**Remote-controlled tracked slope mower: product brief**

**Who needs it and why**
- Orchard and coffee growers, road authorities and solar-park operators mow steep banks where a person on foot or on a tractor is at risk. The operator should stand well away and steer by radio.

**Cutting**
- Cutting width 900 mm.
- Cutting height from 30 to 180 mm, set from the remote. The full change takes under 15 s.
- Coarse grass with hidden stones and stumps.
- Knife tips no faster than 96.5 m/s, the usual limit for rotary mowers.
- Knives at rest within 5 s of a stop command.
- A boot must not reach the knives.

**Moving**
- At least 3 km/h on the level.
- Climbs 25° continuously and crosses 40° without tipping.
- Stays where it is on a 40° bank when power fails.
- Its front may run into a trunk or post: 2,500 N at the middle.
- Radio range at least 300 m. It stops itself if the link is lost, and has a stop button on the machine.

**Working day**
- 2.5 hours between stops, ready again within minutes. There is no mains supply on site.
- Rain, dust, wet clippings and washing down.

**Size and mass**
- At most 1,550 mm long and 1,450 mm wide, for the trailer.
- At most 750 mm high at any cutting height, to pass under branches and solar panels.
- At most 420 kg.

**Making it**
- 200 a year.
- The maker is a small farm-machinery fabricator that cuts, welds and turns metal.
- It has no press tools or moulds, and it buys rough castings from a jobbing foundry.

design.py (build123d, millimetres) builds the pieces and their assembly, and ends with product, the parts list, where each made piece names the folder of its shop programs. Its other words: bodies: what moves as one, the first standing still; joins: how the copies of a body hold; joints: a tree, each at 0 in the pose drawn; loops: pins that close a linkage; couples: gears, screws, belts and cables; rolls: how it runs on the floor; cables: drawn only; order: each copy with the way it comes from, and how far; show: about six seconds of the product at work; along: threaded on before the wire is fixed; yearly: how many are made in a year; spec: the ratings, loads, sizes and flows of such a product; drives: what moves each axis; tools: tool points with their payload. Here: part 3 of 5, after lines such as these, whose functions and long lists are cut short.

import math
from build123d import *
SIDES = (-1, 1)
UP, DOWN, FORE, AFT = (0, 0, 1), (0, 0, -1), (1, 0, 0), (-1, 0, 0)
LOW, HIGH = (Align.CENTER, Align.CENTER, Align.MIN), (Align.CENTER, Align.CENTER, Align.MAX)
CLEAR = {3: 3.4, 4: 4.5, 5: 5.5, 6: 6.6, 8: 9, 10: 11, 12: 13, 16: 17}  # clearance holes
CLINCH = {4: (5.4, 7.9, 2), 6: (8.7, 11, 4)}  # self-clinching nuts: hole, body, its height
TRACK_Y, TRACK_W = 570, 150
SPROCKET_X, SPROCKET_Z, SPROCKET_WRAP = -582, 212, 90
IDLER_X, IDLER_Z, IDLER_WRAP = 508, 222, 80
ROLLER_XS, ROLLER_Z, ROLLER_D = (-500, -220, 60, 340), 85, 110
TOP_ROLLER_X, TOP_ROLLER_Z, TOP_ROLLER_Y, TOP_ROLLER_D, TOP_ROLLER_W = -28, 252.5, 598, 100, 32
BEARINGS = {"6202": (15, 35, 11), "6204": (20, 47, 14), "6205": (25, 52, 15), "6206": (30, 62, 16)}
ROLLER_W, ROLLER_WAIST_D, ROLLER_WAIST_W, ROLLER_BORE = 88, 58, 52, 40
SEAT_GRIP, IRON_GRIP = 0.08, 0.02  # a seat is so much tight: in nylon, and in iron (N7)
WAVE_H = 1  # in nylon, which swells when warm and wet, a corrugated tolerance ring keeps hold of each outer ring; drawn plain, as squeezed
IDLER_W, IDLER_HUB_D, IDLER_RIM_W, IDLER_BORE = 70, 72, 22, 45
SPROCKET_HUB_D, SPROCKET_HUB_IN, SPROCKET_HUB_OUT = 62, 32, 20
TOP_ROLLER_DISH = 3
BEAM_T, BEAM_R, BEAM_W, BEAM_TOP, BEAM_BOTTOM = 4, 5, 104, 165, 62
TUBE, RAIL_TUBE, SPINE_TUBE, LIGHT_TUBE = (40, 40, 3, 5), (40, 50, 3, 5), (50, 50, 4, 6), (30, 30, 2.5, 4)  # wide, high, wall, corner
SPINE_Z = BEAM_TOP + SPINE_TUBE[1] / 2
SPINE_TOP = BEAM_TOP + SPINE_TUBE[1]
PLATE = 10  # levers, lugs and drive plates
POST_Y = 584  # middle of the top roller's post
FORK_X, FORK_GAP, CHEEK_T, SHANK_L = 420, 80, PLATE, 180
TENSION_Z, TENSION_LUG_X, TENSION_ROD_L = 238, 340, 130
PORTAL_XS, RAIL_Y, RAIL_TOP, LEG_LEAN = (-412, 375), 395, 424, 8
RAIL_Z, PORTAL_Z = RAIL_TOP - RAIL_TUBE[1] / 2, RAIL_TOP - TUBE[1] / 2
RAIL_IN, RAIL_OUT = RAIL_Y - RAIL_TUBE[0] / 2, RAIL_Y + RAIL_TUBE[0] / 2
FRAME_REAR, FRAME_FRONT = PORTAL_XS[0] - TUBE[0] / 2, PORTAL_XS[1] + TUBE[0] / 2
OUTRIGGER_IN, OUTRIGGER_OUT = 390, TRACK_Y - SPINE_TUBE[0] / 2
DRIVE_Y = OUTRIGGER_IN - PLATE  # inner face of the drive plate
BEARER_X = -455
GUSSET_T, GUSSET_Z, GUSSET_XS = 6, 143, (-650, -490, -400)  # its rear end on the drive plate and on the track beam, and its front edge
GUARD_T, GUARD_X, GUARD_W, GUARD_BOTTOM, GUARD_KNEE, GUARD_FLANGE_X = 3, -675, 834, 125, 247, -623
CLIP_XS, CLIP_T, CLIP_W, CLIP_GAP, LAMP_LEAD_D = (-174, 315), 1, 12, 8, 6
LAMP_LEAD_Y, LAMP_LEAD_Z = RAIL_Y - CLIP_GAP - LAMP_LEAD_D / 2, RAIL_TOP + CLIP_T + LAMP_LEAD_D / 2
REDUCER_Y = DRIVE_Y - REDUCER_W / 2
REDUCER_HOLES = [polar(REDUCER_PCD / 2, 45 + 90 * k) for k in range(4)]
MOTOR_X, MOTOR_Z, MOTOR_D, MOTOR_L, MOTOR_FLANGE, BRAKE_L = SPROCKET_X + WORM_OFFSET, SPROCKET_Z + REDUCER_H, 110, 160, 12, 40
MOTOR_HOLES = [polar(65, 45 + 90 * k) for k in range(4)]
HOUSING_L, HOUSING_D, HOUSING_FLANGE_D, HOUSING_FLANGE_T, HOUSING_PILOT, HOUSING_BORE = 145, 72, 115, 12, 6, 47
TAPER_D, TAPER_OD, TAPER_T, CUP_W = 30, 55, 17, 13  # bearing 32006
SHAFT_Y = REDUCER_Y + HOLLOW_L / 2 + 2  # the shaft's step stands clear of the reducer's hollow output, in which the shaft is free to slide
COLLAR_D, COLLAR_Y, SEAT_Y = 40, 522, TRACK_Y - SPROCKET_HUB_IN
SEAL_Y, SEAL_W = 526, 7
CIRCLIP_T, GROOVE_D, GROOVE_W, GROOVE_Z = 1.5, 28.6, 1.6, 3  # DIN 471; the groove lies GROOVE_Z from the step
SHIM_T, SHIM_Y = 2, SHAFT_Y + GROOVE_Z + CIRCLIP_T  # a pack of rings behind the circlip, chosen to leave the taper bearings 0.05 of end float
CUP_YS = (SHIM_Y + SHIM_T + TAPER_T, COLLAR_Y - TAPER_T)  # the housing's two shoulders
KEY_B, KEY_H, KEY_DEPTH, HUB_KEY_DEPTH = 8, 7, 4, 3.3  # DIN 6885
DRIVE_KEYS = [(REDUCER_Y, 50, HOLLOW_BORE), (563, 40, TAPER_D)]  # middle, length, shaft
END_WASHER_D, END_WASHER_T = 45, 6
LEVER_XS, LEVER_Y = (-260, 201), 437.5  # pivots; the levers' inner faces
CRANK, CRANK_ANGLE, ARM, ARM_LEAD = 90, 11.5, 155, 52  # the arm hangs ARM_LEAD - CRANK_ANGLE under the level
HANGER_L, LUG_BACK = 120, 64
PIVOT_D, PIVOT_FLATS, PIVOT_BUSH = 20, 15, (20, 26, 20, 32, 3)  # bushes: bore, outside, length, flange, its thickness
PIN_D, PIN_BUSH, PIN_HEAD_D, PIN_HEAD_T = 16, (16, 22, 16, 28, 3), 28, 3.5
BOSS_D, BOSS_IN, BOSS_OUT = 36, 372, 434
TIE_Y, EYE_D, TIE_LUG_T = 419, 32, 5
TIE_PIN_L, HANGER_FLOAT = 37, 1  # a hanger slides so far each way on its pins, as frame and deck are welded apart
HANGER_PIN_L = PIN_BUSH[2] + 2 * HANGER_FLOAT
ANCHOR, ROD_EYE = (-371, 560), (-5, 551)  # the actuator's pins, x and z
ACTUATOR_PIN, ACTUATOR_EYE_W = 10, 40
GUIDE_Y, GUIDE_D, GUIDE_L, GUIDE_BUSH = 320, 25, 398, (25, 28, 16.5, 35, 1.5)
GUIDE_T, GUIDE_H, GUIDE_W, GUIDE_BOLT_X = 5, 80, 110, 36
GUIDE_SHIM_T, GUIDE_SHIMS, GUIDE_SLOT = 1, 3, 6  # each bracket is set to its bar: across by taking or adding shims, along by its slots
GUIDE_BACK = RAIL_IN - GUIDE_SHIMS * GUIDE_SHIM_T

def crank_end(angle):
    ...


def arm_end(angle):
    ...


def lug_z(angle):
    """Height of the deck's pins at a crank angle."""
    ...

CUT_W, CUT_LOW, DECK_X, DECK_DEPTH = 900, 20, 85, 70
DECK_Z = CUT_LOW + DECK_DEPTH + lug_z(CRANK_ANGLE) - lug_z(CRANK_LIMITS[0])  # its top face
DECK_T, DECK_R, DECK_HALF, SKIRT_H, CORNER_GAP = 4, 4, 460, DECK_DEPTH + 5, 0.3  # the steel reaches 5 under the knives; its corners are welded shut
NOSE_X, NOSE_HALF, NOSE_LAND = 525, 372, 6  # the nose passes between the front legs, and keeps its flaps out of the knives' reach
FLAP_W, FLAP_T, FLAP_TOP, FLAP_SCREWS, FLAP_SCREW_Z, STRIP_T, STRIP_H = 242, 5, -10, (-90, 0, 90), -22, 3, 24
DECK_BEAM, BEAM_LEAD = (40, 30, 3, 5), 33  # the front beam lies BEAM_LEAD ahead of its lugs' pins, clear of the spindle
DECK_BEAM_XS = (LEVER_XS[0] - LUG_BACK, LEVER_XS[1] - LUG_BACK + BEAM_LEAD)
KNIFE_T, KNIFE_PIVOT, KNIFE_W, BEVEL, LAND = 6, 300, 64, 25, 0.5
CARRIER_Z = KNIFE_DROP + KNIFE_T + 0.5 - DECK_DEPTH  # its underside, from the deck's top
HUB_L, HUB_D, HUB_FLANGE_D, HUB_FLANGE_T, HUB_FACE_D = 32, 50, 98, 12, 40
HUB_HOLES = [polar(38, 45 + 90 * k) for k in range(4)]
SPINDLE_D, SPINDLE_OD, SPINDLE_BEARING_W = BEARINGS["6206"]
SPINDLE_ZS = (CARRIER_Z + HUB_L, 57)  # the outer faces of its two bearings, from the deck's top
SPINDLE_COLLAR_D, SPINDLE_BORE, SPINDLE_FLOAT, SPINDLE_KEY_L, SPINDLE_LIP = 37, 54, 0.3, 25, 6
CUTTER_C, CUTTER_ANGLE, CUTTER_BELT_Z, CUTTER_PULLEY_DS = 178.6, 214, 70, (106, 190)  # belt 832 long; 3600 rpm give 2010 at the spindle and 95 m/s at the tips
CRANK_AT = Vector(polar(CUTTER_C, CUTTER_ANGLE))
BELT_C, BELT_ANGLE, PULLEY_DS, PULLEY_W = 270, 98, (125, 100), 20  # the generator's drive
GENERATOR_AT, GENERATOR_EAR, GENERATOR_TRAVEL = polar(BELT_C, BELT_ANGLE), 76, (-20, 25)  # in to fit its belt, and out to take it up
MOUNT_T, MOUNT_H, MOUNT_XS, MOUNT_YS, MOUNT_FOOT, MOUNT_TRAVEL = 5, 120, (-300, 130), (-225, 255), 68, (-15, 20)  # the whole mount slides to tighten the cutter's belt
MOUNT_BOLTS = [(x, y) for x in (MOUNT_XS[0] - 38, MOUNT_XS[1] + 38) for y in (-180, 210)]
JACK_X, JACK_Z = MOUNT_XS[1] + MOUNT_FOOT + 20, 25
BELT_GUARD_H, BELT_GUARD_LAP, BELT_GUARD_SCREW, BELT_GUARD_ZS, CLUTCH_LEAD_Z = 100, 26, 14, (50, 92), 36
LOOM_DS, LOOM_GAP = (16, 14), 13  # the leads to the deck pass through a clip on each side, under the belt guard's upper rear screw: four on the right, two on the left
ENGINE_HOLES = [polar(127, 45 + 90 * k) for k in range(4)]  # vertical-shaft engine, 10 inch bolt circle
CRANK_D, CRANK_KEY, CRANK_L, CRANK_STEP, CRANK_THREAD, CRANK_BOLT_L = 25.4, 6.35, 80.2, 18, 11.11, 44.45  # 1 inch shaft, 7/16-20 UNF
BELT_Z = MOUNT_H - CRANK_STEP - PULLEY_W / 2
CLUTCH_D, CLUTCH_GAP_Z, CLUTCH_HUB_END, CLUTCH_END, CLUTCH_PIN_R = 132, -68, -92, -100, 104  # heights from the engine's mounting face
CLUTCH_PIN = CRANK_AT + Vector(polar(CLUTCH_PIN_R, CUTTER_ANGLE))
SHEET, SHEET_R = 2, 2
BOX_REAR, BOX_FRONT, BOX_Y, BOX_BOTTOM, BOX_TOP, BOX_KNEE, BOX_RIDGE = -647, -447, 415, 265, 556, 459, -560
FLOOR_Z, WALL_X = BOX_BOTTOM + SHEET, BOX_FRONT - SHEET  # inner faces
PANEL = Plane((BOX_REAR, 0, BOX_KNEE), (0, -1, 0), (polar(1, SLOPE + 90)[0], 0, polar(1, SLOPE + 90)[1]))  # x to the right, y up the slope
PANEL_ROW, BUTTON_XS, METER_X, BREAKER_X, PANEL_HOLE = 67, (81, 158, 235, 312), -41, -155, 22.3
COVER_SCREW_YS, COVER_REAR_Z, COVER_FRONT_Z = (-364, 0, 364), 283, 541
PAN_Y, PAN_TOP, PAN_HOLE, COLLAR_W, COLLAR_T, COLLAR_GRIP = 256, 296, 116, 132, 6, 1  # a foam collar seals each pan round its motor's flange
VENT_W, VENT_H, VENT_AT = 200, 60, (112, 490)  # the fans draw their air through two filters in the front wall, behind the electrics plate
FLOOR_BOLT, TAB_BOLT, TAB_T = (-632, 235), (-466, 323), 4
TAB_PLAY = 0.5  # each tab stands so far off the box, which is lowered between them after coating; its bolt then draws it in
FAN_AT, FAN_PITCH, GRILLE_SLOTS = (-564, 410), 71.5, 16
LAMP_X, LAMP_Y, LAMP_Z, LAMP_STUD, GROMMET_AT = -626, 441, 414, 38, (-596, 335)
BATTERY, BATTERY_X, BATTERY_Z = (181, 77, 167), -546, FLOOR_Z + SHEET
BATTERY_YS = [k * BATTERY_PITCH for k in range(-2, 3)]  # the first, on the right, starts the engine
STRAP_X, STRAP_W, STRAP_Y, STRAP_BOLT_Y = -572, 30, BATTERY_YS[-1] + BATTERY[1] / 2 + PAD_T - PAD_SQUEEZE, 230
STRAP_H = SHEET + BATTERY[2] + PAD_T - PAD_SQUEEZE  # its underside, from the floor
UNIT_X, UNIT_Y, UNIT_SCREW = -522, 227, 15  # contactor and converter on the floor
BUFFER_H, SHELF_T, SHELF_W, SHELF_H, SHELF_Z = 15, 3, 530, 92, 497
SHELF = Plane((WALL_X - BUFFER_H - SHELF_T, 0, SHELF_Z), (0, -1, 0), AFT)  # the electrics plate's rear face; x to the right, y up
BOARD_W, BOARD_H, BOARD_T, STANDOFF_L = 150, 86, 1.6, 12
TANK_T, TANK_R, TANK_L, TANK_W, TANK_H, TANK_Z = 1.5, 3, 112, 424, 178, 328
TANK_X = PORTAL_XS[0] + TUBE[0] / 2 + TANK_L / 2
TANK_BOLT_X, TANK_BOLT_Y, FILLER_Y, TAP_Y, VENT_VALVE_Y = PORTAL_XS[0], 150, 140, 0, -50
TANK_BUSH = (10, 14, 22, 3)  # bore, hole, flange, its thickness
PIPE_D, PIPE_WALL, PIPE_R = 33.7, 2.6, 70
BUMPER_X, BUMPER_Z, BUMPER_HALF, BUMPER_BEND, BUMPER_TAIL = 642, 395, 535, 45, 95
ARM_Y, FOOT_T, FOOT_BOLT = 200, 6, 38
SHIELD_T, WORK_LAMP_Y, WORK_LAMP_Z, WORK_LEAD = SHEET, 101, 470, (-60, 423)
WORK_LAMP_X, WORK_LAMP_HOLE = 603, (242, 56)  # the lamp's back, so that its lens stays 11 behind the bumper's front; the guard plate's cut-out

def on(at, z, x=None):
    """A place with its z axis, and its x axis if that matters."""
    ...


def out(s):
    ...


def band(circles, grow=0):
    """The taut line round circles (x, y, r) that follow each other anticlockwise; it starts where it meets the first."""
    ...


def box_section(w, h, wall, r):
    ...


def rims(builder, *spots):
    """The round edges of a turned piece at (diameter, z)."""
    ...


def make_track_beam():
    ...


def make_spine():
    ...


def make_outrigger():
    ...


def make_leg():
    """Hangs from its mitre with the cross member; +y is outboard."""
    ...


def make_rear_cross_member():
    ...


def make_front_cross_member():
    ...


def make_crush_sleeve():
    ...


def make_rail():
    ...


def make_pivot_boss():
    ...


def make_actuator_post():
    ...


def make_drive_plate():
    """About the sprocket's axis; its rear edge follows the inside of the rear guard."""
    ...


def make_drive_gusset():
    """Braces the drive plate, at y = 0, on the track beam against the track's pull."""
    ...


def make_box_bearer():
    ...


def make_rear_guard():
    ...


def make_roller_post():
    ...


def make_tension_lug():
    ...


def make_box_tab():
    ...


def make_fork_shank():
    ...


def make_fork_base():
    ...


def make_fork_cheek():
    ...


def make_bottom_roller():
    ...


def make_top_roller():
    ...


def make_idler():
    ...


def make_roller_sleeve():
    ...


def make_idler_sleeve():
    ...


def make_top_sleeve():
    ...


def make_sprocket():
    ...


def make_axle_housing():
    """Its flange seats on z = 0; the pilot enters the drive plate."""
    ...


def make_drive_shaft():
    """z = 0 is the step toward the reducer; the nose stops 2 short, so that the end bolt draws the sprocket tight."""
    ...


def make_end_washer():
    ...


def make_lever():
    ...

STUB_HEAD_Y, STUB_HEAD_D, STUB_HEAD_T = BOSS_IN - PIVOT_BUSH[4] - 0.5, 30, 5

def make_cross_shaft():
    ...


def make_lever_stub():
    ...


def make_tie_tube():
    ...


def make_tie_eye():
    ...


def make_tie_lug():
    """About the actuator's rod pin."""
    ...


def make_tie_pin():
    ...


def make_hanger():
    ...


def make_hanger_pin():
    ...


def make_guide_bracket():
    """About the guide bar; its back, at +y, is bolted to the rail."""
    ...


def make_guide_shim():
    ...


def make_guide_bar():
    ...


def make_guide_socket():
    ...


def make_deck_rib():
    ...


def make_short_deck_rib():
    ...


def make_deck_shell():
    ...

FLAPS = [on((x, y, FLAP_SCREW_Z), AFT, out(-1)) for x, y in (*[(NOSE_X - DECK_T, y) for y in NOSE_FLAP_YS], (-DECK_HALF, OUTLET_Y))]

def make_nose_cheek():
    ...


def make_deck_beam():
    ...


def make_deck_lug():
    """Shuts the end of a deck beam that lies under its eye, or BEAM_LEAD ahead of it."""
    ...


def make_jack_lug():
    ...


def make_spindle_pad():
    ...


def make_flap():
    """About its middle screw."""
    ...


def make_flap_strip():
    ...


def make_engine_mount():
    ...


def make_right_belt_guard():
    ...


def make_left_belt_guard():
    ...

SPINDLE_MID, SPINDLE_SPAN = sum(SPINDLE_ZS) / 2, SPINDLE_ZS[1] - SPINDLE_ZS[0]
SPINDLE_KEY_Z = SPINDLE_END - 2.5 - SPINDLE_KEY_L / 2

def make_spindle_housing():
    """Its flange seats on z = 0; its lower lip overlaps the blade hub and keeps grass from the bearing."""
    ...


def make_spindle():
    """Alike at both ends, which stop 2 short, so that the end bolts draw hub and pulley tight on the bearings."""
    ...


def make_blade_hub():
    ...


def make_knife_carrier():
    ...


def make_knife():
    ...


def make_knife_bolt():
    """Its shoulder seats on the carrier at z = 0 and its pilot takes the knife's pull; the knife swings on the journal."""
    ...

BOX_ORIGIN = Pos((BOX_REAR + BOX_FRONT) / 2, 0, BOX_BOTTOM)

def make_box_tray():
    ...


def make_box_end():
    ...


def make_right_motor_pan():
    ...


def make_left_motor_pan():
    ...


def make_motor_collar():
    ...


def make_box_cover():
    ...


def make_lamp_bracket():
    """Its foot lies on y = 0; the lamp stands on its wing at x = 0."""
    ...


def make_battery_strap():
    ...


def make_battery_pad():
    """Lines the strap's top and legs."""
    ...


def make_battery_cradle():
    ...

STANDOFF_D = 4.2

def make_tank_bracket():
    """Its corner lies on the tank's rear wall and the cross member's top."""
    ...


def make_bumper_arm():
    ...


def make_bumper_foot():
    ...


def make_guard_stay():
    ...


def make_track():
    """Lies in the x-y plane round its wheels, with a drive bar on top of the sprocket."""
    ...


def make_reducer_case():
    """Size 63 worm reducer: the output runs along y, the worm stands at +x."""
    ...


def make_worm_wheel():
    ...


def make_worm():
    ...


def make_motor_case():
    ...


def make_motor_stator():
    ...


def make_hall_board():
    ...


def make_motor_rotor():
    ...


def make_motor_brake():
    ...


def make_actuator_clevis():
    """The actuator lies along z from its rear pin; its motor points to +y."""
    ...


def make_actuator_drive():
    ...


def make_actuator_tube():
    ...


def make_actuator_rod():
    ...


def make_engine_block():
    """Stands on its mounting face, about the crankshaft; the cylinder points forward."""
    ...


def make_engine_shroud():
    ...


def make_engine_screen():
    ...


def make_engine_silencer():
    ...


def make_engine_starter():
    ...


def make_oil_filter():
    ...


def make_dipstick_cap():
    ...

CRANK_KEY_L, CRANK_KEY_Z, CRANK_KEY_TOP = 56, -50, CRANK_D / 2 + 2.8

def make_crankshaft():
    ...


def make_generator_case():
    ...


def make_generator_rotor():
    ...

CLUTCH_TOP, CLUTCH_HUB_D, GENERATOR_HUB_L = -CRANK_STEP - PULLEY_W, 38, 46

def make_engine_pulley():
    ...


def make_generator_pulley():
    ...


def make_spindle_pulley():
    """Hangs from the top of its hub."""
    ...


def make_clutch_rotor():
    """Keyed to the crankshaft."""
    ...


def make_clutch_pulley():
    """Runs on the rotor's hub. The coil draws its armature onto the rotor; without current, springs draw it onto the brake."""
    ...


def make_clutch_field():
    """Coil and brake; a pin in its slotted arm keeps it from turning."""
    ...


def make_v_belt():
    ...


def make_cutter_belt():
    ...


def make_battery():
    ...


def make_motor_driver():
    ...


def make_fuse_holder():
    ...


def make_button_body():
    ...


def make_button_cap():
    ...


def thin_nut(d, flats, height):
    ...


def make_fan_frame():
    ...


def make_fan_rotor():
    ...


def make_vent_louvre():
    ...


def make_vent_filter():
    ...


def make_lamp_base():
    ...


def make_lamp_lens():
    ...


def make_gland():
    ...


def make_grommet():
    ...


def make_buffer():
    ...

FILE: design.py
def make_filler_cap():
    with BuildPart() as cap:
        with Locations((0, 0, 10)):
            Cylinder(29, 20, align=LOW)
            fillet(cap.edges().sort_by(Axis.Z)[-1], 3)
            with PolarLocations(32, 10):
                Cylinder(5, 20, align=LOW, mode=Mode.SUBTRACT)
            Cylinder(22, 14, align=LOW, mode=Mode.SUBTRACT)
    return cap.part


def make_tank_bush():
    bore, hole, flange, t = TANK_BUSH
    with BuildPart() as bush:
        Cylinder(flange / 2, t, align=LOW)
        Cylinder(hole / 2, TANK_T, align=HIGH)
        with Locations((0, 0, -TANK_T)):
            Cone(hole / 2 - 1, hole / 2 + 1.5, 6, align=HIGH)
        Cylinder(bore / 2, 20, mode=Mode.SUBTRACT)
    return bush.part


FITTING_Z, FITTING_X, FITTING_STEM = 12, 30, 24


def tank_fitting(d, height):
    """An elbow whose stem spreads a tank bush; its hose tail points forward."""
    with BuildPart() as fitting:
        Cylinder(d / 2, height, align=LOW)
        Cylinder(TANK_BUSH[0] / 2 + 0.3, FITTING_STEM, align=HIGH)
        chamfer(fitting.edges().sort_by(Axis.Z)[0], 1)
        with Locations(on((0, 0, FITTING_Z), FORE)):
            Cylinder(3.5, FITTING_X, align=LOW)
            Cylinder(2, FITTING_X, align=LOW, mode=Mode.SUBTRACT)
        with Locations((0, 0, FITTING_Z + 2.5)):
            Cylinder(2.5, 2 * FITTING_STEM, align=HIGH, mode=Mode.SUBTRACT)
    return fitting.part


def make_fuel_tap():
    with BuildPart() as tap:
        add(tank_fitting(20, 20))
        with Locations((0, 0, 20)):
            Box(30, 4, 8, align=LOW)
    return tap.part


def make_vent_valve():
    return tank_fitting(26, 22)


STRAINER_D, STRAINER_L = 20, 30


def make_fuel_strainer():
    with BuildPart() as strainer:
        Cylinder(STRAINER_D / 2, STRAINER_L)
        chamfer(strainer.edges().filter_by(GeomType.CIRCLE), 3)
    return strainer.part


def make_tube_plug(w, h, wall, r):
    with BuildPart() as plug:
        with BuildSketch():
            RectangleRounded(w, h, r)
        extrude(amount=4)
        fillet(plug.edges().group_by(Axis.Z)[-1], 1.6)
        with BuildSketch():
            add(box_section(w - 2 * wall, h - 2 * wall, 1.2, r - wall))
        extrude(amount=-13)
    return plug.part


def make_pipe_plug():
    with BuildPart() as plug:
        Cylinder(PIPE_D / 2, 4, align=LOW)
        fillet(plug.edges().sort_by(Axis.Z)[-1], 2)
        Cylinder(PIPE_D / 2 - PIPE_WALL, 13, align=HIGH)
        Cylinder(PIPE_D / 2 - PIPE_WALL - 2, 13, align=HIGH, mode=Mode.SUBTRACT)
    return plug.part


def clip_bore(d, gap):
    """The middle of a P-clip's bore, which begins a gap beside its screw."""
    return Vector(0, gap + d / 2, CLIP_T + d / 2)


def make_cable_clip(d=LAMP_LEAD_D, gap=CLIP_GAP):
    """About its screw; the lead lies toward +y."""
    _, reach, r = clip_bore(d, gap)
    with BuildPart() as clip:
        with BuildSketch(Plane.YZ):
            with Locations((reach, r)):
                Circle(r)
            Polygon((-6, 0), (reach, 0), (reach, 2 * CLIP_T), (-6, 2 * CLIP_T), align=None)
            with Locations((reach, r)):
                Circle(d / 2, mode=Mode.SUBTRACT)
        extrude(amount=CLIP_W / 2, both=True)
        Cylinder(CLEAR[5] / 2, r, align=LOW, mode=Mode.SUBTRACT)
    return clip.part


def make_cable_tie():
    """Round the rail and the work lamp's lead; x is inboard, y up."""
    w, h, _, r = RAIL_TUBE
    u, v = w / 2 - r, h / 2 - r
    wrapped = [(-u, -v, r), (u, -v, r), (u, v, r), (RAIL_Y - LAMP_LEAD_Y, LAMP_LEAD_Z - RAIL_Z, LAMP_LEAD_D / 2), (-u, v, r)]
    with BuildPart() as tie:
        with BuildSketch():
            add(Face(band(wrapped, 1.3), [band(wrapped)]))
        extrude(amount=2.4, both=True)
        with Locations((w / 2 + 3.5, 0, 0)):
            Box(6, 8, 8)
    return tie.part


# ---------------------------------------------------------------- standard parts

HEXAGON = {4: (7, 2.8, 3.2, 5), 5: (8, 3.5, 4.7, 6.2), 6: (10, 4, 5.2, 7), 8: (13, 5.3, 6.8, 9.2), 10: (16, 6.4, 8.4, 11.4), 12: (18, 7.5, 10.8, 14.4),
           16: (24, 10, 14.8, 19.6), CRANK_THREAD: (15.9, 7.1, 0, 0)}  # across flats; height of head, nut and locknut
WASHER = {8: (8.4, 24, 2), 10: (10.5, 20, 2), 16: (17, 30, 3)}
LOCK_WASHER = (10.7, 16.6, 2.5)  # a glued pair of wedge washers, DIN 25201


def hexagon(flats, height):
    cut = 0.062 * flats
    with BuildPart() as head:
        with BuildSketch(Plane.XZ):
            Polygon((0, 0), (flats / 2, 0), (0.6 * flats, 1.3 * cut), (0.6 * flats, height - 1.3 * cut), (flats / 2, height), (0, height), align=None)
        revolve(axis=Axis.Z)
        with BuildSketch():
            RegularPolygon(flats / 2 + 0.001, 6, major_radius=False)
        extrude(amount=height, mode=Mode.INTERSECT)
    return head.part


def shank(d, length):
    with BuildPart() as rod:
        Cylinder(d / 2, length, align=HIGH)
        chamfer(rod.edges().sort_by(Axis.Z)[0], min(0.6, 0.12 * d))
    return rod.part


def make_bolt(d, length):
    with BuildPart() as bolt:
        add(hexagon(*HEXAGON[d][:2]))
        add(shank(d, length))
    return bolt.part


def make_nut(d, locking=True):
    flats, _, height, whole = HEXAGON[d]
    with BuildPart() as nut:
        add(hexagon(flats, height))
        if locking:
            with Locations((0, 0, height)):
                Cone(0.47 * flats, 0.4 * flats, whole - height, align=LOW)
        Cylinder(d / 2, whole, align=LOW, mode=Mode.SUBTRACT)
    return nut.part


def make_button_screw(d, length):
    r, height = {3: 2.85, 4: 3.8, 5: 4.75, 6: 5.25, 8: 7, 10: 8.75}[d], 0.55 * d
    with BuildPart() as screw:
        with BuildSketch(Plane.XZ):
            with BuildLine():
                Polyline((0.4 * r, height), (0, height), (0, 0), (r, 0), (r, 0.15 * height))
                ThreePointArc((r, 0.15 * height), (0.78 * r, 0.65 * height), (0.4 * r, height))
            make_face()
        revolve(axis=Axis.Z)
        add(shank(d, length))
        with BuildSketch(Plane.XY.offset(height)):
            RegularPolygon(0.3 * d, 6, major_radius=False)
        extrude(amount=-0.6 * height, mode=Mode.SUBTRACT)
    return screw.part


def make_cap_screw(d, length):
    with BuildPart() as screw:
        Cylinder({4: 3.5, 8: 6.5}[d], d, align=LOW)
        chamfer(screw.edges().sort_by(Axis.Z)[-1], 0.09 * d)
        add(shank(d, length))
        with BuildSketch(Plane.XY.offset(d)):
            RegularPolygon(0.375 * d, 6, major_radius=False)
        extrude(amount=-0.55 * d, mode=Mode.SUBTRACT)
    return screw.part


def make_fan_screw():
    with BuildPart() as screw:
        with BuildSketch(Plane.XZ):
            Polygon((0, -13), (0.55, -13), (2.75, -8.6), (2.75, 0), (5.2, 0), (5.2, 2.6), (3.5, 4.56), (0, 4.56), align=None)
        revolve(axis=Axis.Z)
        with Locations((0, 0, 4.56)):
            Box(5, 1, 4, mode=Mode.SUBTRACT)
            Box(1, 5, 4, mode=Mode.SUBTRACT)
    return screw.part


SHOULDER_L = 40


def make_shoulder_screw():
    with BuildPart() as screw:
        add(shank(8, 13))
        Cylinder(ACTUATOR_PIN / 2, SHOULDER_L, align=LOW)
        with Locations((0, 0, SHOULDER_L)):
            Cylinder(8, 7, align=LOW)
        with BuildSketch(Plane.XY.offset(SHOULDER_L + 7)):
            RegularPolygon(2.5, 6, major_radius=False)
        extrude(amount=-4.2, mode=Mode.SUBTRACT)
    return screw.part


def ring(bore, d, length):
    with BuildPart() as piece:
        Cylinder(d / 2, length, align=LOW)
        Cylinder(bore / 2, length, align=LOW, mode=Mode.SUBTRACT)
    return piece.part


def make_bearing(size):
    """Inner and outer ring."""
    bore, od, width = BEARINGS[size]
    split = bore + 0.32 * (od - bore)
    rings = []
    for inside, outside, seat in ((bore, split, bore), (split + 0.5, od, od)):
        with BuildPart() as race:
            add(ring(inside, outside, width))
            chamfer(rims(race, (seat, 0), (seat, width)), 0.6)
        rings.append(race.part)
    return rings


def make_tolerance_ring(size):
    _, od, width = BEARINGS[size]
    return ring(od - IRON_GRIP, od + 2 * WAVE_H, width)


def make_bush(bore, od, length, flange, t):
    with BuildPart() as bush:
        Cylinder(od / 2, length - t, align=HIGH)
        chamfer(bush.edges().sort_by(Axis.Z)[0], 0.4)
        Cylinder(flange / 2, t, align=LOW)
        Cylinder(bore / 2, 2 * length, mode=Mode.SUBTRACT)
    return bush.part


def make_taper_cup():
    with BuildPart() as cup:
        Cylinder(TAPER_OD / 2, CUP_W, align=LOW)
        chamfer(rims(cup, (TAPER_OD, 0)), 1)
        Cone(22.1, 25.8, CUP_W, align=LOW, mode=Mode.SUBTRACT)
    return cup.part


def make_taper_cone():
    with BuildPart() as cone:
        with BuildSketch(Plane.XZ):  # ring, rollers and cage
            Polygon((TAPER_D / 2, 0), (18, 0), (18, 1.5), (22.45, 1.5), (25.7, CUP_W), (25.7, 15), (21, 15), (21, TAPER_T), (TAPER_D / 2 + 1, TAPER_T), (TAPER_D / 2, TAPER_T - 1), align=None)
        revolve(axis=Axis.Z)
    return cone.part


def make_circlip():
    inner, lug, back, gap = GROOVE_D / 2, 5, 3.5, 4.2
    with BuildPart() as circlip:
        with BuildSketch():
            with Locations((0, 0.2 * back)):
                Circle(inner + 0.8 * back)
            Rectangle(gap + 8, inner + lug, align=(Align.CENTER, Align.MAX))
            Circle(inner + lug, mode=Mode.INTERSECT)
            Circle(inner, mode=Mode.SUBTRACT)
            Rectangle(gap, 2 * inner, align=(Align.CENTER, Align.MAX), mode=Mode.SUBTRACT)
            with Locations(*[(u * (gap / 2 + 2), -inner - lug / 2) for u in SIDES]):
                Circle(1, mode=Mode.SUBTRACT)
        extrude(amount=CIRCLIP_T)
    return circlip.part


def make_key(width, height, length):
    with BuildPart() as key:
        with BuildSketch():
            SlotOverall(length, width)
        extrude(amount=height)
    return key.part


def make_clinch_nut(d):
    hole, body, height = CLINCH[d]
    with BuildPart() as nut:
        Cylinder(body / 2, height, align=LOW)
        Cylinder(hole / 2, 0.9, align=HIGH)
        Cylinder(d / 2, 10, mode=Mode.SUBTRACT)
    return nut.part


# ---------------------------------------------------------------- places

def across(x, y, z, s):
    """On side s, with z pointing outboard."""
    return on((x, s * y, z), out(s))


def keyed(y, s):
    """On a sprocket's axis, with the keyway up."""
    return on((SPROCKET_X, s * y, SPROCKET_Z), out(s), UP)


def actuator(s):
    way = (ROD_EYE[0] - ANCHOR[0], 0, ROD_EYE[1] - ANCHOR[1])
    return on((ANCHOR[0], s * TIE_Y, ANCHOR[1]), way, Vector(out(-s)).cross(Vector(way)))


def hanger_ends(x):
    return (x + arm_end(CRANK_ANGLE)[0], RAIL_Z + arm_end(CRANK_ANGLE)[1]), (x - LUG_BACK, lug_z(CRANK_ANGLE))


def hanger_place(x, s):
    (x0, z0), (x1, z1) = hanger_ends(x)
    return on((x0, s * HANGER_Y, z0), out(s), (x1 - x0, 0, z1 - z0))


FLIP = Rot(180, 0, 0)
TIE_Z = RAIL_Z + crank_end(CRANK_ANGLE)[1]
TIE_XS = [x + crank_end(CRANK_ANGLE)[0] for x in LEVER_XS]
LEVER_OUT = LEVER_Y + PLATE
HANGER_Y = LEVER_OUT + HANGER_FLOAT + PIN_BUSH[4]
ROLLERS = [(x, s) for s in SIDES for x in ROLLER_XS]
LEVERS = [(x, s) for s in SIDES for x in LEVER_XS]
DECK = Pos(DECK_X, 0, DECK_Z)
ENGINE = DECK * Pos(CRANK_AT) * Pos(0, 0, MOUNT_H)
GENERATOR = ENGINE * Location(GENERATOR_AT, BELT_ANGLE)
ROTOR = DECK * Pos(0, 0, CARRIER_Z)
KNIVES = [ROTOR * Rot(0, 0, a) * Pos(KNIFE_PIVOT, 0, 0) for a in (0, 180)]
SPINDLE = DECK * Pos(0, 0, SPINDLE_MID)
SPINDLE_BEARINGS = [DECK * Pos(0, 0, z) for z in (SPINDLE_ZS[0], SPINDLE_ZS[1] - SPINDLE_BEARING_W)]
SPINDLE_ENDS = [ROTOR * FLIP, DECK * Pos(0, 0, SPINDLE_ZS[1] + HUB_L)]
CRANK_END = ENGINE * Pos(0, 0, CLUTCH_HUB_END) * FLIP
BELT_GUARDS = [DECK * Pos(0, y, 0) for y in MOUNT_YS]
GUARD_SCREWS = [place * on((x + u * SHEET, -s * BELT_GUARD_SCREW, z), (u, 0, 0), (0, 0, s)) for u, x in zip(SIDES, MOUNT_XS) for s, place in zip(SIDES, BELT_GUARDS) for z in BELT_GUARD_ZS]
LOOM_CLIPS = GUARD_SCREWS[1:4:2]  # the upper rear ones

FLAP_GRIP = DECK_T + FLAP_T + STRIP_T
FLAP_HEADS = [DECK * place * Pos(u, 0) * (Pos(0, 0, -DECK_T) * FLIP if place.position.X > 0 else Pos(0, 0, FLAP_T + STRIP_T)) for place in FLAPS for u in FLAP_SCREWS]
JACK = DECK * on((JACK_X + PLATE, 0, JACK_Z), FORE)
SHAFT_ENDS = [keyed(TRACK_Y + SPROCKET_HUB_OUT, s) for s in SIDES]
PULLEY_END = GENERATOR * Pos(0, 0, -CRANK_STEP - GENERATOR_HUB_L) * FLIP
ENGINE_FEET = [ENGINE * Pos(x, y, -MOUNT_T) * FLIP for x, y in ENGINE_HOLES]
MOTORS = [Pos(MOTOR_X, s * REDUCER_Y, MOTOR_Z) for s in SIDES]
TANK = Pos(TANK_X, 0, TANK_Z)
TAP, VENT_VALVE = (TANK * Pos(0, y, TANK_H + TANK_BUSH[3]) for y in (TAP_Y, VENT_VALVE_Y))
STRAINER = TANK * on((0, FILLER_Y, TANK_T + STRAINER_D / 2), out(1))
BUMPER = Pos(BUMPER_X, 0, BUMPER_Z)
STAY_AT = (BUMPER_X - PIPE_D / 2 - LIGHT_TUBE[0] / 2, BUMPER_Z + LIGHT_TUBE[1])
BUTTONS = [PANEL.location * Pos(x, PANEL_ROW) for x in BUTTON_XS]
BREAKER, METER = PANEL.location * Pos(BREAKER_X, PANEL_ROW), PANEL.location * Pos(METER_X, PANEL_ROW)
FANS = [on((FAN_AT[0], s * (BOX_Y - SHEET), FAN_AT[1]), out(-s)) for s in SIDES]
VENTS = [on((BOX_FRONT, s * VENT_AT[0], VENT_AT[1]), FORE, out(1)) for s in SIDES]
LAMPS = [on((LAMP_X, s * LAMP_Y, LAMP_Z), AFT) for s in SIDES]
WORK_LAMP = on((WORK_LAMP_X, 0, WORK_LAMP_Z), FORE, out(1))
BOARD = SHELF.location * Pos(0, 0, STANDOFF_L - SHELF_T)
CRUSH_SLEEVES = [*[across(u * GUIDE_BOLT_X, RAIL_IN, RAIL_Z, s) for s in SIDES for u in SIDES],
                 *[on((FRAME_FRONT, s * ARM_Y + u * FOOT_BOLT, PORTAL_Z), AFT) for s in SIDES for u in SIDES],
                 *[on((TANK_BOLT_X, s * TANK_BOLT_Y, RAIL_TOP), DOWN) for s in SIDES]]
UNITS = [Pos(UNIT_X, s * UNIT_Y, FLOOR_Z) for s in SIDES]

if __name__ == "__main__":
    beam, spine, outrigger, leg, rail, boss = make_track_beam(), make_spine(), make_outrigger(), make_leg(), make_rail(), make_pivot_boss()
    crush_sleeve, gusset, circlip, guide_shim = make_crush_sleeve(), make_drive_gusset(), make_circlip(), make_guide_shim()
    deck_beam, short_rib, nose_cheek, spindle_key = make_deck_beam(), make_short_deck_rib(), make_nose_cheek(), make_key(KEY_B, KEY_H, SPINDLE_KEY_L)
    collar, louvre, filter_mat, tank_bush = make_motor_collar(), make_vent_louvre(), make_vent_filter(), make_tank_bush()
    post, drive_plate, roller_post, tension_lug, tab = make_actuator_post(), make_drive_plate(), make_roller_post(), make_tension_lug(), make_box_tab()
    fork_shank, fork_base, cheek, idler, idler_sleeve = make_fork_shank(), make_fork_base(), make_fork_cheek(), make_idler(), make_idler_sleeve()
    roller, roller_sleeve, top_roller, top_sleeve, track = make_bottom_roller(), make_roller_sleeve(), make_top_roller(), make_top_sleeve(), make_track()
    sprocket, housing, drive_shaft, end_washer = make_sprocket(), make_axle_housing(), make_drive_shaft(), make_end_washer()
    cup, cone, seal = make_taper_cup(), make_taper_cone(), ring(COLLAR_D, TAPER_OD, SEAL_W)
    reducer, wheel, worm = make_reducer_case(), make_worm_wheel(), make_worm()
    motor, stator, hall, rotor, brake = make_motor_case(), make_motor_stator(), make_hall_board(), make_motor_rotor(), make_motor_brake()
    lever, stub, tie_tube, tie_eye, tie_lug, tie_pin = make_lever(), make_lever_stub(), make_tie_tube(), make_tie_eye(), make_tie_lug(), make_tie_pin()
    hanger, hanger_pin, guide, guide_bar, socket = make_hanger(), make_hanger_pin(), make_guide_bracket(), make_guide_bar(), make_guide_socket()
    clevis, gearhead, barrel, rod = make_actuator_clevis(), make_actuator_drive(), make_actuator_tube(), make_actuator_rod()
    deck_lug, flap, strip, knife, knife_bolt = make_deck_lug(), make_flap(), make_flap_strip(), make_knife(), make_knife_bolt()
    box_end, lamp_bracket, battery, driver, buffer = make_box_end(), make_lamp_bracket(), make_battery(), make_motor_driver(), make_buffer()
    button, cap, fan, fan_rotor, lamp, lens = make_button_body(), make_button_cap(), make_fan_frame(), make_fan_rotor(), make_lamp_base(), make_lamp_lens()
    tank_bracket, bumper_arm, bumper_foot, stay = make_tank_bracket(), make_bumper_arm(), make_bumper_foot(), make_guard_stay()
    gland, gland_nut, button_nut, grommet = make_gland(), thin_nut(16, 22, 5), thin_nut(22, 25, 3), make_grommet()
    pivot_bush, pin_bush, guide_bush = make_bush(*PIVOT_BUSH), make_bush(*PIN_BUSH), make_bush(*GUIDE_BUSH)
    spine_plug, tube_plug, stay_plug, pipe_plug = make_tube_plug(*SPINE_TUBE), make_tube_plug(*TUBE), make_tube_plug(*LIGHT_TUBE), make_pipe_plug()
    shoulder_screw, fan_screw, clinch_nut, standoff = make_shoulder_screw(), make_fan_screw(), {d: make_clinch_nut(d) for d in CLINCH}, ring(3, STANDOFF_D, STANDOFF_L)
    lock_washer, shim, rib, fuse, cable_clip = ring(*LOCK_WASHER), ring(TAPER_D + 0.1, 42, SHIM_T), make_deck_rib(), make_fuse_holder(), make_cable_clip()
    tension_rod, tension_nut = shank(16, TENSION_ROD_L), make_nut(16, locking=False)
    bearing = {size: make_bearing(size) for size in BEARINGS}
    tolerance_ring = {size: make_tolerance_ring(size) for size in ("6202", "6204")}
    key = {length: make_key(KEY_B, KEY_H, length) for _, length, _ in DRIVE_KEYS}
    nut = {d: make_nut(d) for d in (4, 6, 8, 10, 12, 16)}
    washer = {d: ring(*sizes) for d, sizes in WASHER.items()}
    bolt = {size: make_bolt(*size) for size in ((5, 10), (6, 20), (8, 20), (10, 20), (10, 25), (10, 35), (10, 50), (10, 60), (10, 65), (12, 25), (12, 120))}
    button_screw = {size: make_button_screw(*size) for size in ((3, 6), (4, 8), (5, 10), (6, 10), (8, 20), (10, 70))}
    cap_screw = {size: make_cap_screw(*size) for size in ((4, 10), (8, 20), (8, 25), (8, 35))}
    assembly = Compound(children=[
        *[Pos(0, s * TRACK_Y, 0) * beam for s in SIDES],  # Track beam
        *[Pos(0, s * TRACK_Y, SPINE_Z) * spine for s in SIDES],  # Spine
        *[across(x, OUTRIGGER_IN, BEAM_TOP + TUBE[1] / 2, s) * outrigger for s in SIDES for x in PORTAL_XS],  # Outrigger
        *[Pos(x, s * RAIL_Y, PORTAL_Z) * Rot(0, 0, 90 - 90 * s) * Rot(LEG_LEAN, 0, 0) * leg for s in SIDES for x in PORTAL_XS],  # Leg
        Pos(PORTAL_XS[0], 0, PORTAL_Z) * make_rear_cross_member(),  # Rear cross member-1
        Pos(PORTAL_XS[1], 0, PORTAL_Z) * make_front_cross_member(),  # Front cross member-1
        *[Pos(0, s * RAIL_Y, RAIL_Z) * rail for s in SIDES],  # Rail
        *[place * crush_sleeve for place in CRUSH_SLEEVES],  # Crush sleeve
        *[across(x, BOSS_IN, RAIL_Z, s) * boss for x, s in LEVERS],  # Pivot boss
        *[Pos(ANCHOR[0], s * TIE_Y, ANCHOR[1]) * post for s in SIDES],  # Actuator post
        *[Pos(SPROCKET_X, s * (DRIVE_Y + PLATE / 2), SPROCKET_Z) * drive_plate for s in SIDES],  # Drive plate
        *[Pos(0, s * OUTRIGGER_IN, GUSSET_Z + GUSSET_T / 2) * Rot(90 - 90 * s, 0, 0) * gusset for s in SIDES],  # Drive gusset
        Pos(BEARER_X, 0, BOX_BOTTOM - TUBE[1] / 2) * make_box_bearer(),  # Box bearer-1
        Pos(0, 0, 0) * make_rear_guard(),  # Rear guard-1
        *[Pos(TOP_ROLLER_X, s * POST_Y, SPINE_TOP) * roller_post for s in SIDES],  # Roller post
        *[Pos(TENSION_LUG_X, s * TRACK_Y, SPINE_TOP) * Rot(0, 0, 90) * tension_lug for s in SIDES],  # Tension lug
        *[Pos(TAB_BOLT[0], s * (BOX_Y + TAB_PLAY + TAB_T / 2), TAB_BOLT[1]) * tab for s in SIDES],  # Box tab
        *[on((FRAME_REAR, s * TRACK_Y, SPINE_Z), AFT) * spine_plug for s in SIDES],  # Spine plug
        *[on((PORTAL_XS[1], s * OUTRIGGER_IN, BEAM_TOP + TUBE[1] / 2), out(-s)) * tube_plug for s in SIDES],  # Outrigger plug

        *[across(x, TRACK_Y, ROLLER_Z, s) * roller for x, s in ROLLERS],  # Bottom roller
        *[across(x, TRACK_Y, ROLLER_Z, s) * Pos(0, 0, u * (ROLLER_W / 2 - 7) - 7) * bearing["6204"][0] for x, s in ROLLERS for u in SIDES],  # Roller bearing inner
        *[across(x, TRACK_Y, ROLLER_Z, s) * Pos(0, 0, u * (ROLLER_W / 2 - 7) - 7) * bearing["6204"][1] for x, s in ROLLERS for u in SIDES],  # Roller bearing outer
        *[across(x, TRACK_Y, ROLLER_Z, s) * Pos(0, 0, u * (ROLLER_W / 2 - 7) - 7) * tolerance_ring["6204"] for x, s in ROLLERS for u in SIDES],  # Roller tolerance ring
        *[on((x, s * (TRACK_Y + u * ROLLER_W / 2), ROLLER_Z), out(-s * u)) * roller_sleeve for x, s in ROLLERS for u in SIDES],  # Roller sleeve
        *[across(x, TRACK_Y + BEAM_W / 2, ROLLER_Z, s) * bolt[12, 120] for x, s in ROLLERS],  # Roller bolt
        *[across(x, TRACK_Y - BEAM_W / 2, ROLLER_Z, s) * FLIP * nut[12] for x, s in ROLLERS],  # Roller nut
        *[across(TOP_ROLLER_X, TOP_ROLLER_Y, TOP_ROLLER_Z, s) * top_roller for s in SIDES],  # Top roller
        *[across(TOP_ROLLER_X, TOP_ROLLER_Y + y, TOP_ROLLER_Z, s) * bearing["6202"][0] for s in SIDES for y in (0, TOP_ROLLER_W - TOP_ROLLER_DISH - 11)],  # Top bearing inner
        *[across(TOP_ROLLER_X, TOP_ROLLER_Y + y, TOP_ROLLER_Z, s) * bearing["6202"][1] for s in SIDES for y in (0, TOP_ROLLER_W - TOP_ROLLER_DISH - 11)],  # Top bearing outer
        *[across(TOP_ROLLER_X, TOP_ROLLER_Y + y, TOP_ROLLER_Z, s) * tolerance_ring["6202"] for s in SIDES for y in (0, TOP_ROLLER_W - TOP_ROLLER_DISH - 11)],  # Top tolerance ring
        *[across(TOP_ROLLER_X, TOP_ROLLER_Y, TOP_ROLLER_Z, s) * top_sleeve for s in SIDES],  # Top sleeve
        *[across(TOP_ROLLER_X, TOP_ROLLER_Y + TOP_ROLLER_W - TOP_ROLLER_DISH, TOP_ROLLER_Z, s) * washer[10] for s in SIDES],  # Top roller washer
        *[across(TOP_ROLLER_X, TOP_ROLLER_Y + TOP_ROLLER_W - TOP_ROLLER_DISH + 2, TOP_ROLLER_Z, s) * bolt[10, 50] for s in SIDES],  # Top roller bolt
        *[Pos(FORK_X, s * TRACK_Y, SPINE_Z) * fork_shank for s in SIDES],  # Fork shank
        *[Pos(FORK_X, s * TRACK_Y, SPINE_Z) * fork_base for s in SIDES],  # Fork base
        *[Pos(IDLER_X, s * (TRACK_Y + u * (FORK_GAP + CHEEK_T) / 2), IDLER_Z) * cheek for s in SIDES for u in SIDES],  # Fork cheek
        *[on((FORK_X + PLATE, s * TRACK_Y, TENSION_Z), FORE) * tension_rod for s in SIDES],  # Tension rod
        *[on((x, s * TRACK_Y, TENSION_Z), way) * tension_nut for s in SIDES for x, way in ((FORK_X, AFT), (TENSION_LUG_X + PLATE / 2, FORE), (TENSION_LUG_X - PLATE / 2, AFT))],  # Tension nut
        *[across(IDLER_X, TRACK_Y, IDLER_Z, s) * idler for s in SIDES],  # Idler
        *[across(IDLER_X, TRACK_Y, IDLER_Z, s) * Pos(0, 0, u * (IDLER_W / 2 - 7.5) - 7.5) * bearing["6205"][0] for s in SIDES for u in SIDES],  # Idler bearing inner
        *[across(IDLER_X, TRACK_Y, IDLER_Z, s) * Pos(0, 0, u * (IDLER_W / 2 - 7.5) - 7.5) * bearing["6205"][1] for s in SIDES for u in SIDES],  # Idler bearing outer
        *[on((IDLER_X, s * (TRACK_Y + u * IDLER_W / 2), IDLER_Z), out(-s * u)) * idler_sleeve for s in SIDES for u in SIDES],  # Idler sleeve
        *[across(IDLER_X, TRACK_Y + FORK_GAP / 2 + CHEEK_T, IDLER_Z, s) * bolt[12, 120] for s in SIDES],  # Idler bolt
        *[across(IDLER_X, TRACK_Y - FORK_GAP / 2 - CHEEK_T, IDLER_Z, s) * FLIP * nut[12] for s in SIDES],  # Idler nut
        *[on((0, s * TRACK_Y, 0), out(-1)) * track for s in SIDES],  # Track

        *[keyed(OUTRIGGER_IN, s) * housing for s in SIDES],  # Axle housing
        *[keyed(y, s) * turn * cup for s in SIDES for y, turn in zip(CUP_YS, (FLIP, Rot()))],  # Axle bearing cup
        *[keyed(y, s) * turn * cone for s in SIDES for y, turn in zip(CUP_YS, (FLIP, Rot()))],  # Axle bearing cone
        *[keyed(SHIM_Y, s) * shim for s in SIDES],  # Bearing shim
        *[keyed(SHIM_Y - CIRCLIP_T, s) * circlip for s in SIDES],  # Shaft circlip
        *[keyed(SEAL_Y, s) * seal for s in SIDES],  # Axle seal
        *[keyed(SHAFT_Y, s) * drive_shaft for s in SIDES],  # Drive shaft
        *[keyed(y, s) * on((d / 2 - KEY_DEPTH, 0, 0), FORE) * key[length] for s in SIDES for y, length, d in DRIVE_KEYS[:1]],  # Reducer key
        *[keyed(y, s) * on((d / 2 - KEY_DEPTH, 0, 0), FORE) * key[length] for s in SIDES for y, length, d in DRIVE_KEYS[1:]],  # Sprocket key
        *[keyed(TRACK_Y, s) * sprocket for s in SIDES],  # Sprocket
        *[place * end_washer for place in SHAFT_ENDS],  # End washer
        *[place * Pos(0, 0, END_WASHER_T) * lock_washer for place in SHAFT_ENDS],  # Lock washer
        *[place * Pos(0, 0, END_WASHER_T + LOCK_WASHER[2]) * bolt[10, 25] for place in SHAFT_ENDS],  # Shaft bolt
        *[keyed(OUTRIGGER_IN + HOUSING_FLANGE_T, s) * Pos(*hole) * cap_screw[8, 35] for s in SIDES for hole in REDUCER_HOLES],  # Housing screw
        *[Pos(SPROCKET_X, s * REDUCER_Y, SPROCKET_Z) * reducer for s in SIDES],  # Reducer case
        *[keyed(REDUCER_Y, s) * wheel for s in SIDES],  # Worm wheel
        *[Pos(MOTOR_X, s * REDUCER_Y, SPROCKET_Z) * worm for s in SIDES],  # Worm
        *[place * motor for place in MOTORS],  # Motor case
        *[place * stator for place in MOTORS],  # Motor stator
        *[place * hall for place in MOTORS],  # Motor Hall sensors
        *[place * rotor for place in MOTORS],  # Motor rotor
        *[place * brake for place in MOTORS],  # Motor brake
        *[place * Pos(*hole, MOTOR_FLANGE) * cap_screw[8, 25] for place in MOTORS for hole in MOTOR_HOLES],  # Motor screw

        *[across(x, y, RAIL_Z, s) * turn * pivot_bush for x, s in LEVERS for y, turn in ((BOSS_IN, FLIP), (BOSS_OUT, Rot()))],  # Pivot bush
        across(LEVER_XS[0], 0, RAIL_Z, 1) * make_cross_shaft(),  # Cross shaft-1
        *[across(LEVER_XS[1], STUB_HEAD_Y, RAIL_Z, s) * stub for s in SIDES],  # Lever stub
        *[Pos(x, s * (LEVER_Y + PLATE / 2), RAIL_Z) * lever for x, s in LEVERS],  # Lever
        *[across(x, LEVER_OUT, RAIL_Z, s) * washer[8] for x, s in LEVERS],  # Lever washer
        *[across(x, LEVER_OUT + 2, RAIL_Z, s) * button_screw[8, 20] for x, s in LEVERS],  # Lever screw
        *[Pos(TIE_XS[0], s * TIE_Y, TIE_Z) * tie_tube for s in SIDES],  # Tie tube
        *[across(x, TIE_Y - LIGHT_TUBE[0] / 2, TIE_Z, s) * tie_eye for s in SIDES for x in TIE_XS],  # Tie eye
        *[Pos(ROD_EYE[0], s * (TIE_Y + u * (LIGHT_TUBE[0] + TIE_LUG_T) / 2), ROD_EYE[1]) * tie_lug for s in SIDES for u in SIDES],  # Tie lug
        *[on((x, s * (TIE_Y + u * LIGHT_TUBE[0] / 2), TIE_Z), out(s * u)) * pin_bush for s in SIDES for x in TIE_XS for u in SIDES],  # Tie bush
        *[across(x, LEVER_Y - TIE_PIN_L, TIE_Z, s) * tie_pin for s in SIDES for x in TIE_XS],  # Tie pin
        *[across(x, LEVER_OUT, TIE_Z, s) * bolt[10, 65] for s in SIDES for x in TIE_XS],  # Tie bolt
        *[across(x, LEVER_Y - TIE_PIN_L - PIN_HEAD_T, TIE_Z, s) * FLIP * nut[10] for s in SIDES for x in TIE_XS],  # Tie nut
        *[hanger_place(x, s) * hanger for x, s in LEVERS],  # Hanger
        *[across(u, HANGER_Y, v, s) * FLIP * pin_bush for x, s in LEVERS for u, v in hanger_ends(x)],  # Hanger bush
        *[across(u, LEVER_OUT + HANGER_PIN_L, v, s) * FLIP * hanger_pin for x, s in LEVERS for u, v in hanger_ends(x)],  # Hanger pin
        *[across(u, LEVER_OUT + HANGER_PIN_L + PIN_HEAD_T, v, s) * bolt[10, 35] for x, s in LEVERS for u, v in hanger_ends(x)],  # Hanger bolt
        *[actuator(s) * clevis for s in SIDES],  # Actuator clevis
        *[actuator(s) * gearhead for s in SIDES],  # Actuator drive
        *[actuator(s) * barrel for s in SIDES],  # Actuator tube
        *[actuator(s) * rod for s in SIDES],  # Actuator rod
        *[across(x, TIE_Y - SHOULDER_L / 2, z, s) * shoulder_screw for s in SIDES for x, z in (ANCHOR, ROD_EYE)],  # Actuator pin
        *[across(x, TIE_Y - SHOULDER_L / 2, z, s) * FLIP * nut[8] for s in SIDES for x, z in (ANCHOR, ROD_EYE)],  # Actuator nut
        *[Pos(0, s * GUIDE_Y, RAIL_Z) * Rot(0, 0, 90 - 90 * s) * guide for s in SIDES],  # Guide bracket
        *[on((0, s * GUIDE_Y, RAIL_Z + u * GUIDE_H / 2), (0, 0, u)) * guide_bush for s in SIDES for u in SIDES],  # Guide bush
        *[across(u * GUIDE_BOLT_X, RAIL_OUT, RAIL_Z, s) * washer[10] for s in SIDES for u in SIDES],  # Guide washer
        *[across(u * GUIDE_BOLT_X, RAIL_OUT + 2, RAIL_Z, s) * button_screw[10, 70] for s in SIDES for u in SIDES],  # Guide screw
        *[across(u * GUIDE_BOLT_X, GUIDE_BACK - GUIDE_T, RAIL_Z, s) * FLIP * nut[10] for s in SIDES for u in SIDES],  # Guide nut
        *[across(0, GUIDE_BACK + k * GUIDE_SHIM_T, RAIL_Z, s) * guide_shim for s in SIDES for k in range(GUIDE_SHIMS)],  # Guide shim

        DECK * make_deck_shell(),  # Deck shell-1
        *[DECK * Pos(0, s * (NOSE_HALF - DECK_T / 2), 0) * nose_cheek for s in SIDES],  # Nose cheek
        *[Pos(x, 0, DECK_Z + DECK_BEAM[1] / 2) * deck_beam for x in DECK_BEAM_XS],  # Deck beam
        DECK * make_spindle_pad(),  # Spindle pad-1
        DECK * Pos(JACK_X + PLATE / 2, 0, 0) * Rot(0, 0, 90) * make_jack_lug(),  # Jack lug-1
        *[Pos(x - LUG_BACK, s * (LEVER_Y + PLATE / 2), DECK_Z) * deck_lug for x, s in LEVERS],  # Deck lug
        *[Pos(0, s * GUIDE_Y, DECK_Z) * socket for s in SIDES],  # Guide socket
        *[Pos(0, s * GUIDE_Y, DECK_Z) * Rot(0, 0, 180) * rib for s in SIDES],  # Deck rib
        *[Pos(0, s * GUIDE_Y, DECK_Z) * short_rib for s in SIDES],  # Short deck rib
        *[Pos(0, s * GUIDE_Y, DECK_Z) * guide_bar for s in SIDES],  # Guide bar
        *[on((0, s * GUIDE_Y, DECK_Z - DECK_T), DOWN) * bolt[12, 25] for s in SIDES],  # Guide bar bolt
        *[DECK * place * flap for place in FLAPS],  # Flap
        *[DECK * place * Pos(0, 0, FLAP_T) * strip for place in FLAPS],  # Flap strip
        *[place * bolt[6, 20] for place in FLAP_HEADS],  # Flap screw
        *[place * Pos(0, 0, -FLAP_GRIP) * FLIP * nut[6] for place in FLAP_HEADS],  # Flap nut
        DECK * make_engine_mount(),  # Engine mount-1
        *[DECK * Pos(x, y, -DECK_T) * FLIP * bolt[10, 25] for x, y in MOUNT_BOLTS],  # Mount bolt
        *[DECK * Pos(x, y, MOUNT_T) * washer[10] for x, y in MOUNT_BOLTS],  # Mount washer
        *[DECK * Pos(x, y, MOUNT_T + 2) * nut[10] for x, y in MOUNT_BOLTS],  # Mount nut
        DECK * on((MOUNT_XS[1] + 120, 0, JACK_Z), FORE) * bolt[12, 120],  # Jack screw-1
        JACK * make_nut(12, locking=False),  # Jack nut-1
        BELT_GUARDS[0] * make_right_belt_guard(),  # Right belt guard-1
        BELT_GUARDS[1] * make_left_belt_guard(),  # Left belt guard-1
        LOOM_CLIPS[0] * make_cable_clip(LOOM_DS[0], LOOM_GAP),  # Engine lead clip-1
        LOOM_CLIPS[1] * make_cable_clip(LOOM_DS[1], LOOM_GAP),  # Generator lead clip-1
        *[place * Pos(0, 0, 2 * CLIP_T if place in LOOM_CLIPS else 0) * bolt[5, 10] for place in GUARD_SCREWS],  # Belt guard screw
        ENGINE * make_engine_block(),  # Engine block-1
        ENGINE * make_engine_shroud(),  # Engine shroud-1
        ENGINE * make_engine_screen(),  # Engine screen-1
        ENGINE * make_engine_silencer(),  # Engine silencer-1
        ENGINE * make_engine_starter(),  # Engine starter-1
        ENGINE * make_oil_filter(),  # Engine oil filter-1
        ENGINE * make_dipstick_cap(),  # Engine dipstick-1
        ENGINE * make_crankshaft(),  # Crankshaft-1
        *[place * lock_washer for place in ENGINE_FEET],  # Engine lock washer
        *[place * Pos(0, 0, LOCK_WASHER[2]) * bolt[10, 25] for place in ENGINE_FEET],  # Engine bolt
        GENERATOR * make_generator_case(),  # Generator case-1
        GENERATOR * make_generator_rotor(),  # Generator rotor-1
        *[GENERATOR * Pos(0, u * GENERATOR_EAR, -MOUNT_T) * FLIP * washer[10] for u in SIDES],  # Generator washer
        *[GENERATOR * Pos(0, u * GENERATOR_EAR, -MOUNT_T - 2) * FLIP * bolt[10, 20] for u in SIDES],  # Generator bolt
        GENERATOR * make_generator_pulley(),  # Generator pulley-1
        PULLEY_END * end_washer,  # End washer-3
        PULLEY_END * Pos(0, 0, END_WASHER_T) * lock_washer,  # Lock washer-3
        PULLEY_END * Pos(0, 0, END_WASHER_T + LOCK_WASHER[2]) * bolt[10, 25],  # Pulley bolt-1
        ENGINE * on((CRANK_KEY_TOP - CRANK_KEY, 0, CRANK_KEY_Z), FORE) * make_key(CRANK_KEY, CRANK_KEY, CRANK_KEY_L),  # Crank key-1
        ENGINE * make_engine_pulley(),  # Engine pulley-1
        DECK * Pos(CRANK_AT) * Pos(0, 0, BELT_Z) * Rot(0, 0, BELT_ANGLE) * make_v_belt(),  # V-belt-1
        ENGINE * make_clutch_rotor(),  # Clutch rotor-1
        ENGINE * make_clutch_pulley(),  # Clutch pulley-1
        ENGINE * make_clutch_field(),  # Clutch field-1
        CRANK_END * end_washer,  # End washer-4
        CRANK_END * Pos(0, 0, END_WASHER_T) * make_bolt(CRANK_THREAD, CRANK_BOLT_L),  # Crank bolt-1
        DECK * Pos(CLUTCH_PIN) * Pos(0, 0, -DECK_T) * FLIP * bolt[10, 35],  # Clutch pin-1
        DECK * Pos(CLUTCH_PIN) * nut[10],  # Clutch pin nut-1
        DECK * Pos(CRANK_AT) * Pos(0, 0, CUTTER_BELT_Z) * Rot(0, 0, CUTTER_ANGLE - 180) * make_cutter_belt(),  # Cutter belt-1
        DECK * Pos(0, 0, PLATE) * make_spindle_housing(),  # Spindle housing-1
        *[DECK * Pos(*hole, PLATE + HOUSING_FLANGE_T) * cap_screw[8, 20] for hole in REDUCER_HOLES],  # Spindle housing screw
        *[place * bearing["6206"][0] for place in SPINDLE_BEARINGS],  # Spindle bearing inner
        *[place * bearing["6206"][1] for place in SPINDLE_BEARINGS],  # Spindle bearing outer
        SPINDLE * make_spindle(),  # Spindle-1
        *[SPINDLE * on((SPINDLE_D / 2 - KEY_DEPTH, 0, u * SPINDLE_KEY_Z), FORE) * spindle_key for u in SIDES],  # Spindle key
        SPINDLE_ENDS[1] * make_spindle_pulley(),  # Spindle pulley-1
        SPINDLE_ENDS[0] * end_washer,  # End washer-5
        SPINDLE_ENDS[1] * end_washer,  # End washer-6
        *[place * Pos(0, 0, END_WASHER_T) * lock_washer for place in SPINDLE_ENDS],  # Spindle lock washer
        *[place * Pos(0, 0, END_WASHER_T + LOCK_WASHER[2]) * bolt[10, 25] for place in SPINDLE_ENDS],  # Spindle bolt
        ROTOR * make_blade_hub(),  # Blade hub-1
        ROTOR * make_knife_carrier(),  # Knife carrier-1
        *[ROTOR * Pos(*hole) * FLIP * lock_washer for hole in HUB_HOLES],  # Carrier lock washer

        *[ROTOR * Pos(*hole, -LOCK_WASHER[2]) * FLIP * bolt[10, 25] for hole in HUB_HOLES],  # Carrier bolt
        *[place * Pos(0, 0, -DECK_DEPTH - CARRIER_Z) * knife for place in KNIVES],  # Knife
        *[place * knife_bolt for place in KNIVES],  # Knife bolt
        *[place * Pos(0, 0, PLATE) * washer[16] for place in KNIVES],  # Knife washer
        *[place * Pos(0, 0, PLATE + WASHER[16][2]) * nut[16] for place in KNIVES],  # Knife nut

        BOX_ORIGIN * make_box_tray(),  # Box tray-1
        *[Pos(0, s * (BOX_Y - SHEET / 2), 0) * BOX_ORIGIN * box_end for s in SIDES],  # Box end
        *[Pos(LAMP_X, s * BOX_Y, LAMP_Z) * Rot(90 - 90 * s, 0, 0) * lamp_bracket for s in SIDES],  # Lamp bracket
        BOX_ORIGIN * make_right_motor_pan(),  # Right motor pan-1
        BOX_ORIGIN * make_left_motor_pan(),  # Left motor pan-1
        *[Pos(MOTOR_X, s * REDUCER_Y, PAN_TOP) * collar for s in SIDES],  # Motor collar
        *[place * louvre for place in VENTS],  # Vent louvre
        *[place * filter_mat for place in VENTS],  # Vent filter
        BOX_ORIGIN * make_box_cover(),  # Box cover-1
        *[on((x, y, z), way) * clinch_nut[6] for x, z, way in ((BOX_REAR + 2 * SHEET, COVER_REAR_Z, FORE), (WALL_X, COVER_FRONT_Z, AFT)) for y in COVER_SCREW_YS],  # Cover nut
        *[on((x, y, z), way) * button_screw[6, 10] for x, z, way in ((BOX_REAR, COVER_REAR_Z, AFT), (BOX_FRONT + SHEET, COVER_FRONT_Z, FORE)) for y in COVER_SCREW_YS],  # Cover screw
        *[Pos(FLOOR_BOLT[0], s * FLOOR_BOLT[1], FLOOR_Z) * bolt[8, 20] for s in SIDES],  # Floor bolt
        *[Pos(FLOOR_BOLT[0], s * FLOOR_BOLT[1], BOX_BOTTOM - GUARD_T) * FLIP * nut[8] for s in SIDES],  # Floor nut
        *[across(TAB_BOLT[0], BOX_Y + TAB_PLAY + TAB_T, TAB_BOLT[1], s) * bolt[8, 20] for s in SIDES],  # Tab bolt
        *[across(TAB_BOLT[0], BOX_Y - SHEET, TAB_BOLT[1], s) * FLIP * nut[8] for s in SIDES],  # Tab nut
        Pos(BATTERY_X, 0, FLOOR_Z) * make_battery_cradle(),  # Battery cradle-1
        *[Pos(BATTERY_X, y, BATTERY_Z) * battery for y in BATTERY_YS],  # Battery
        Pos(STRAP_X, 0, FLOOR_Z) * make_battery_strap(),  # Battery strap-1
        Pos(STRAP_X, 0, FLOOR_Z + STRAP_H) * make_battery_pad(),  # Battery pad-1
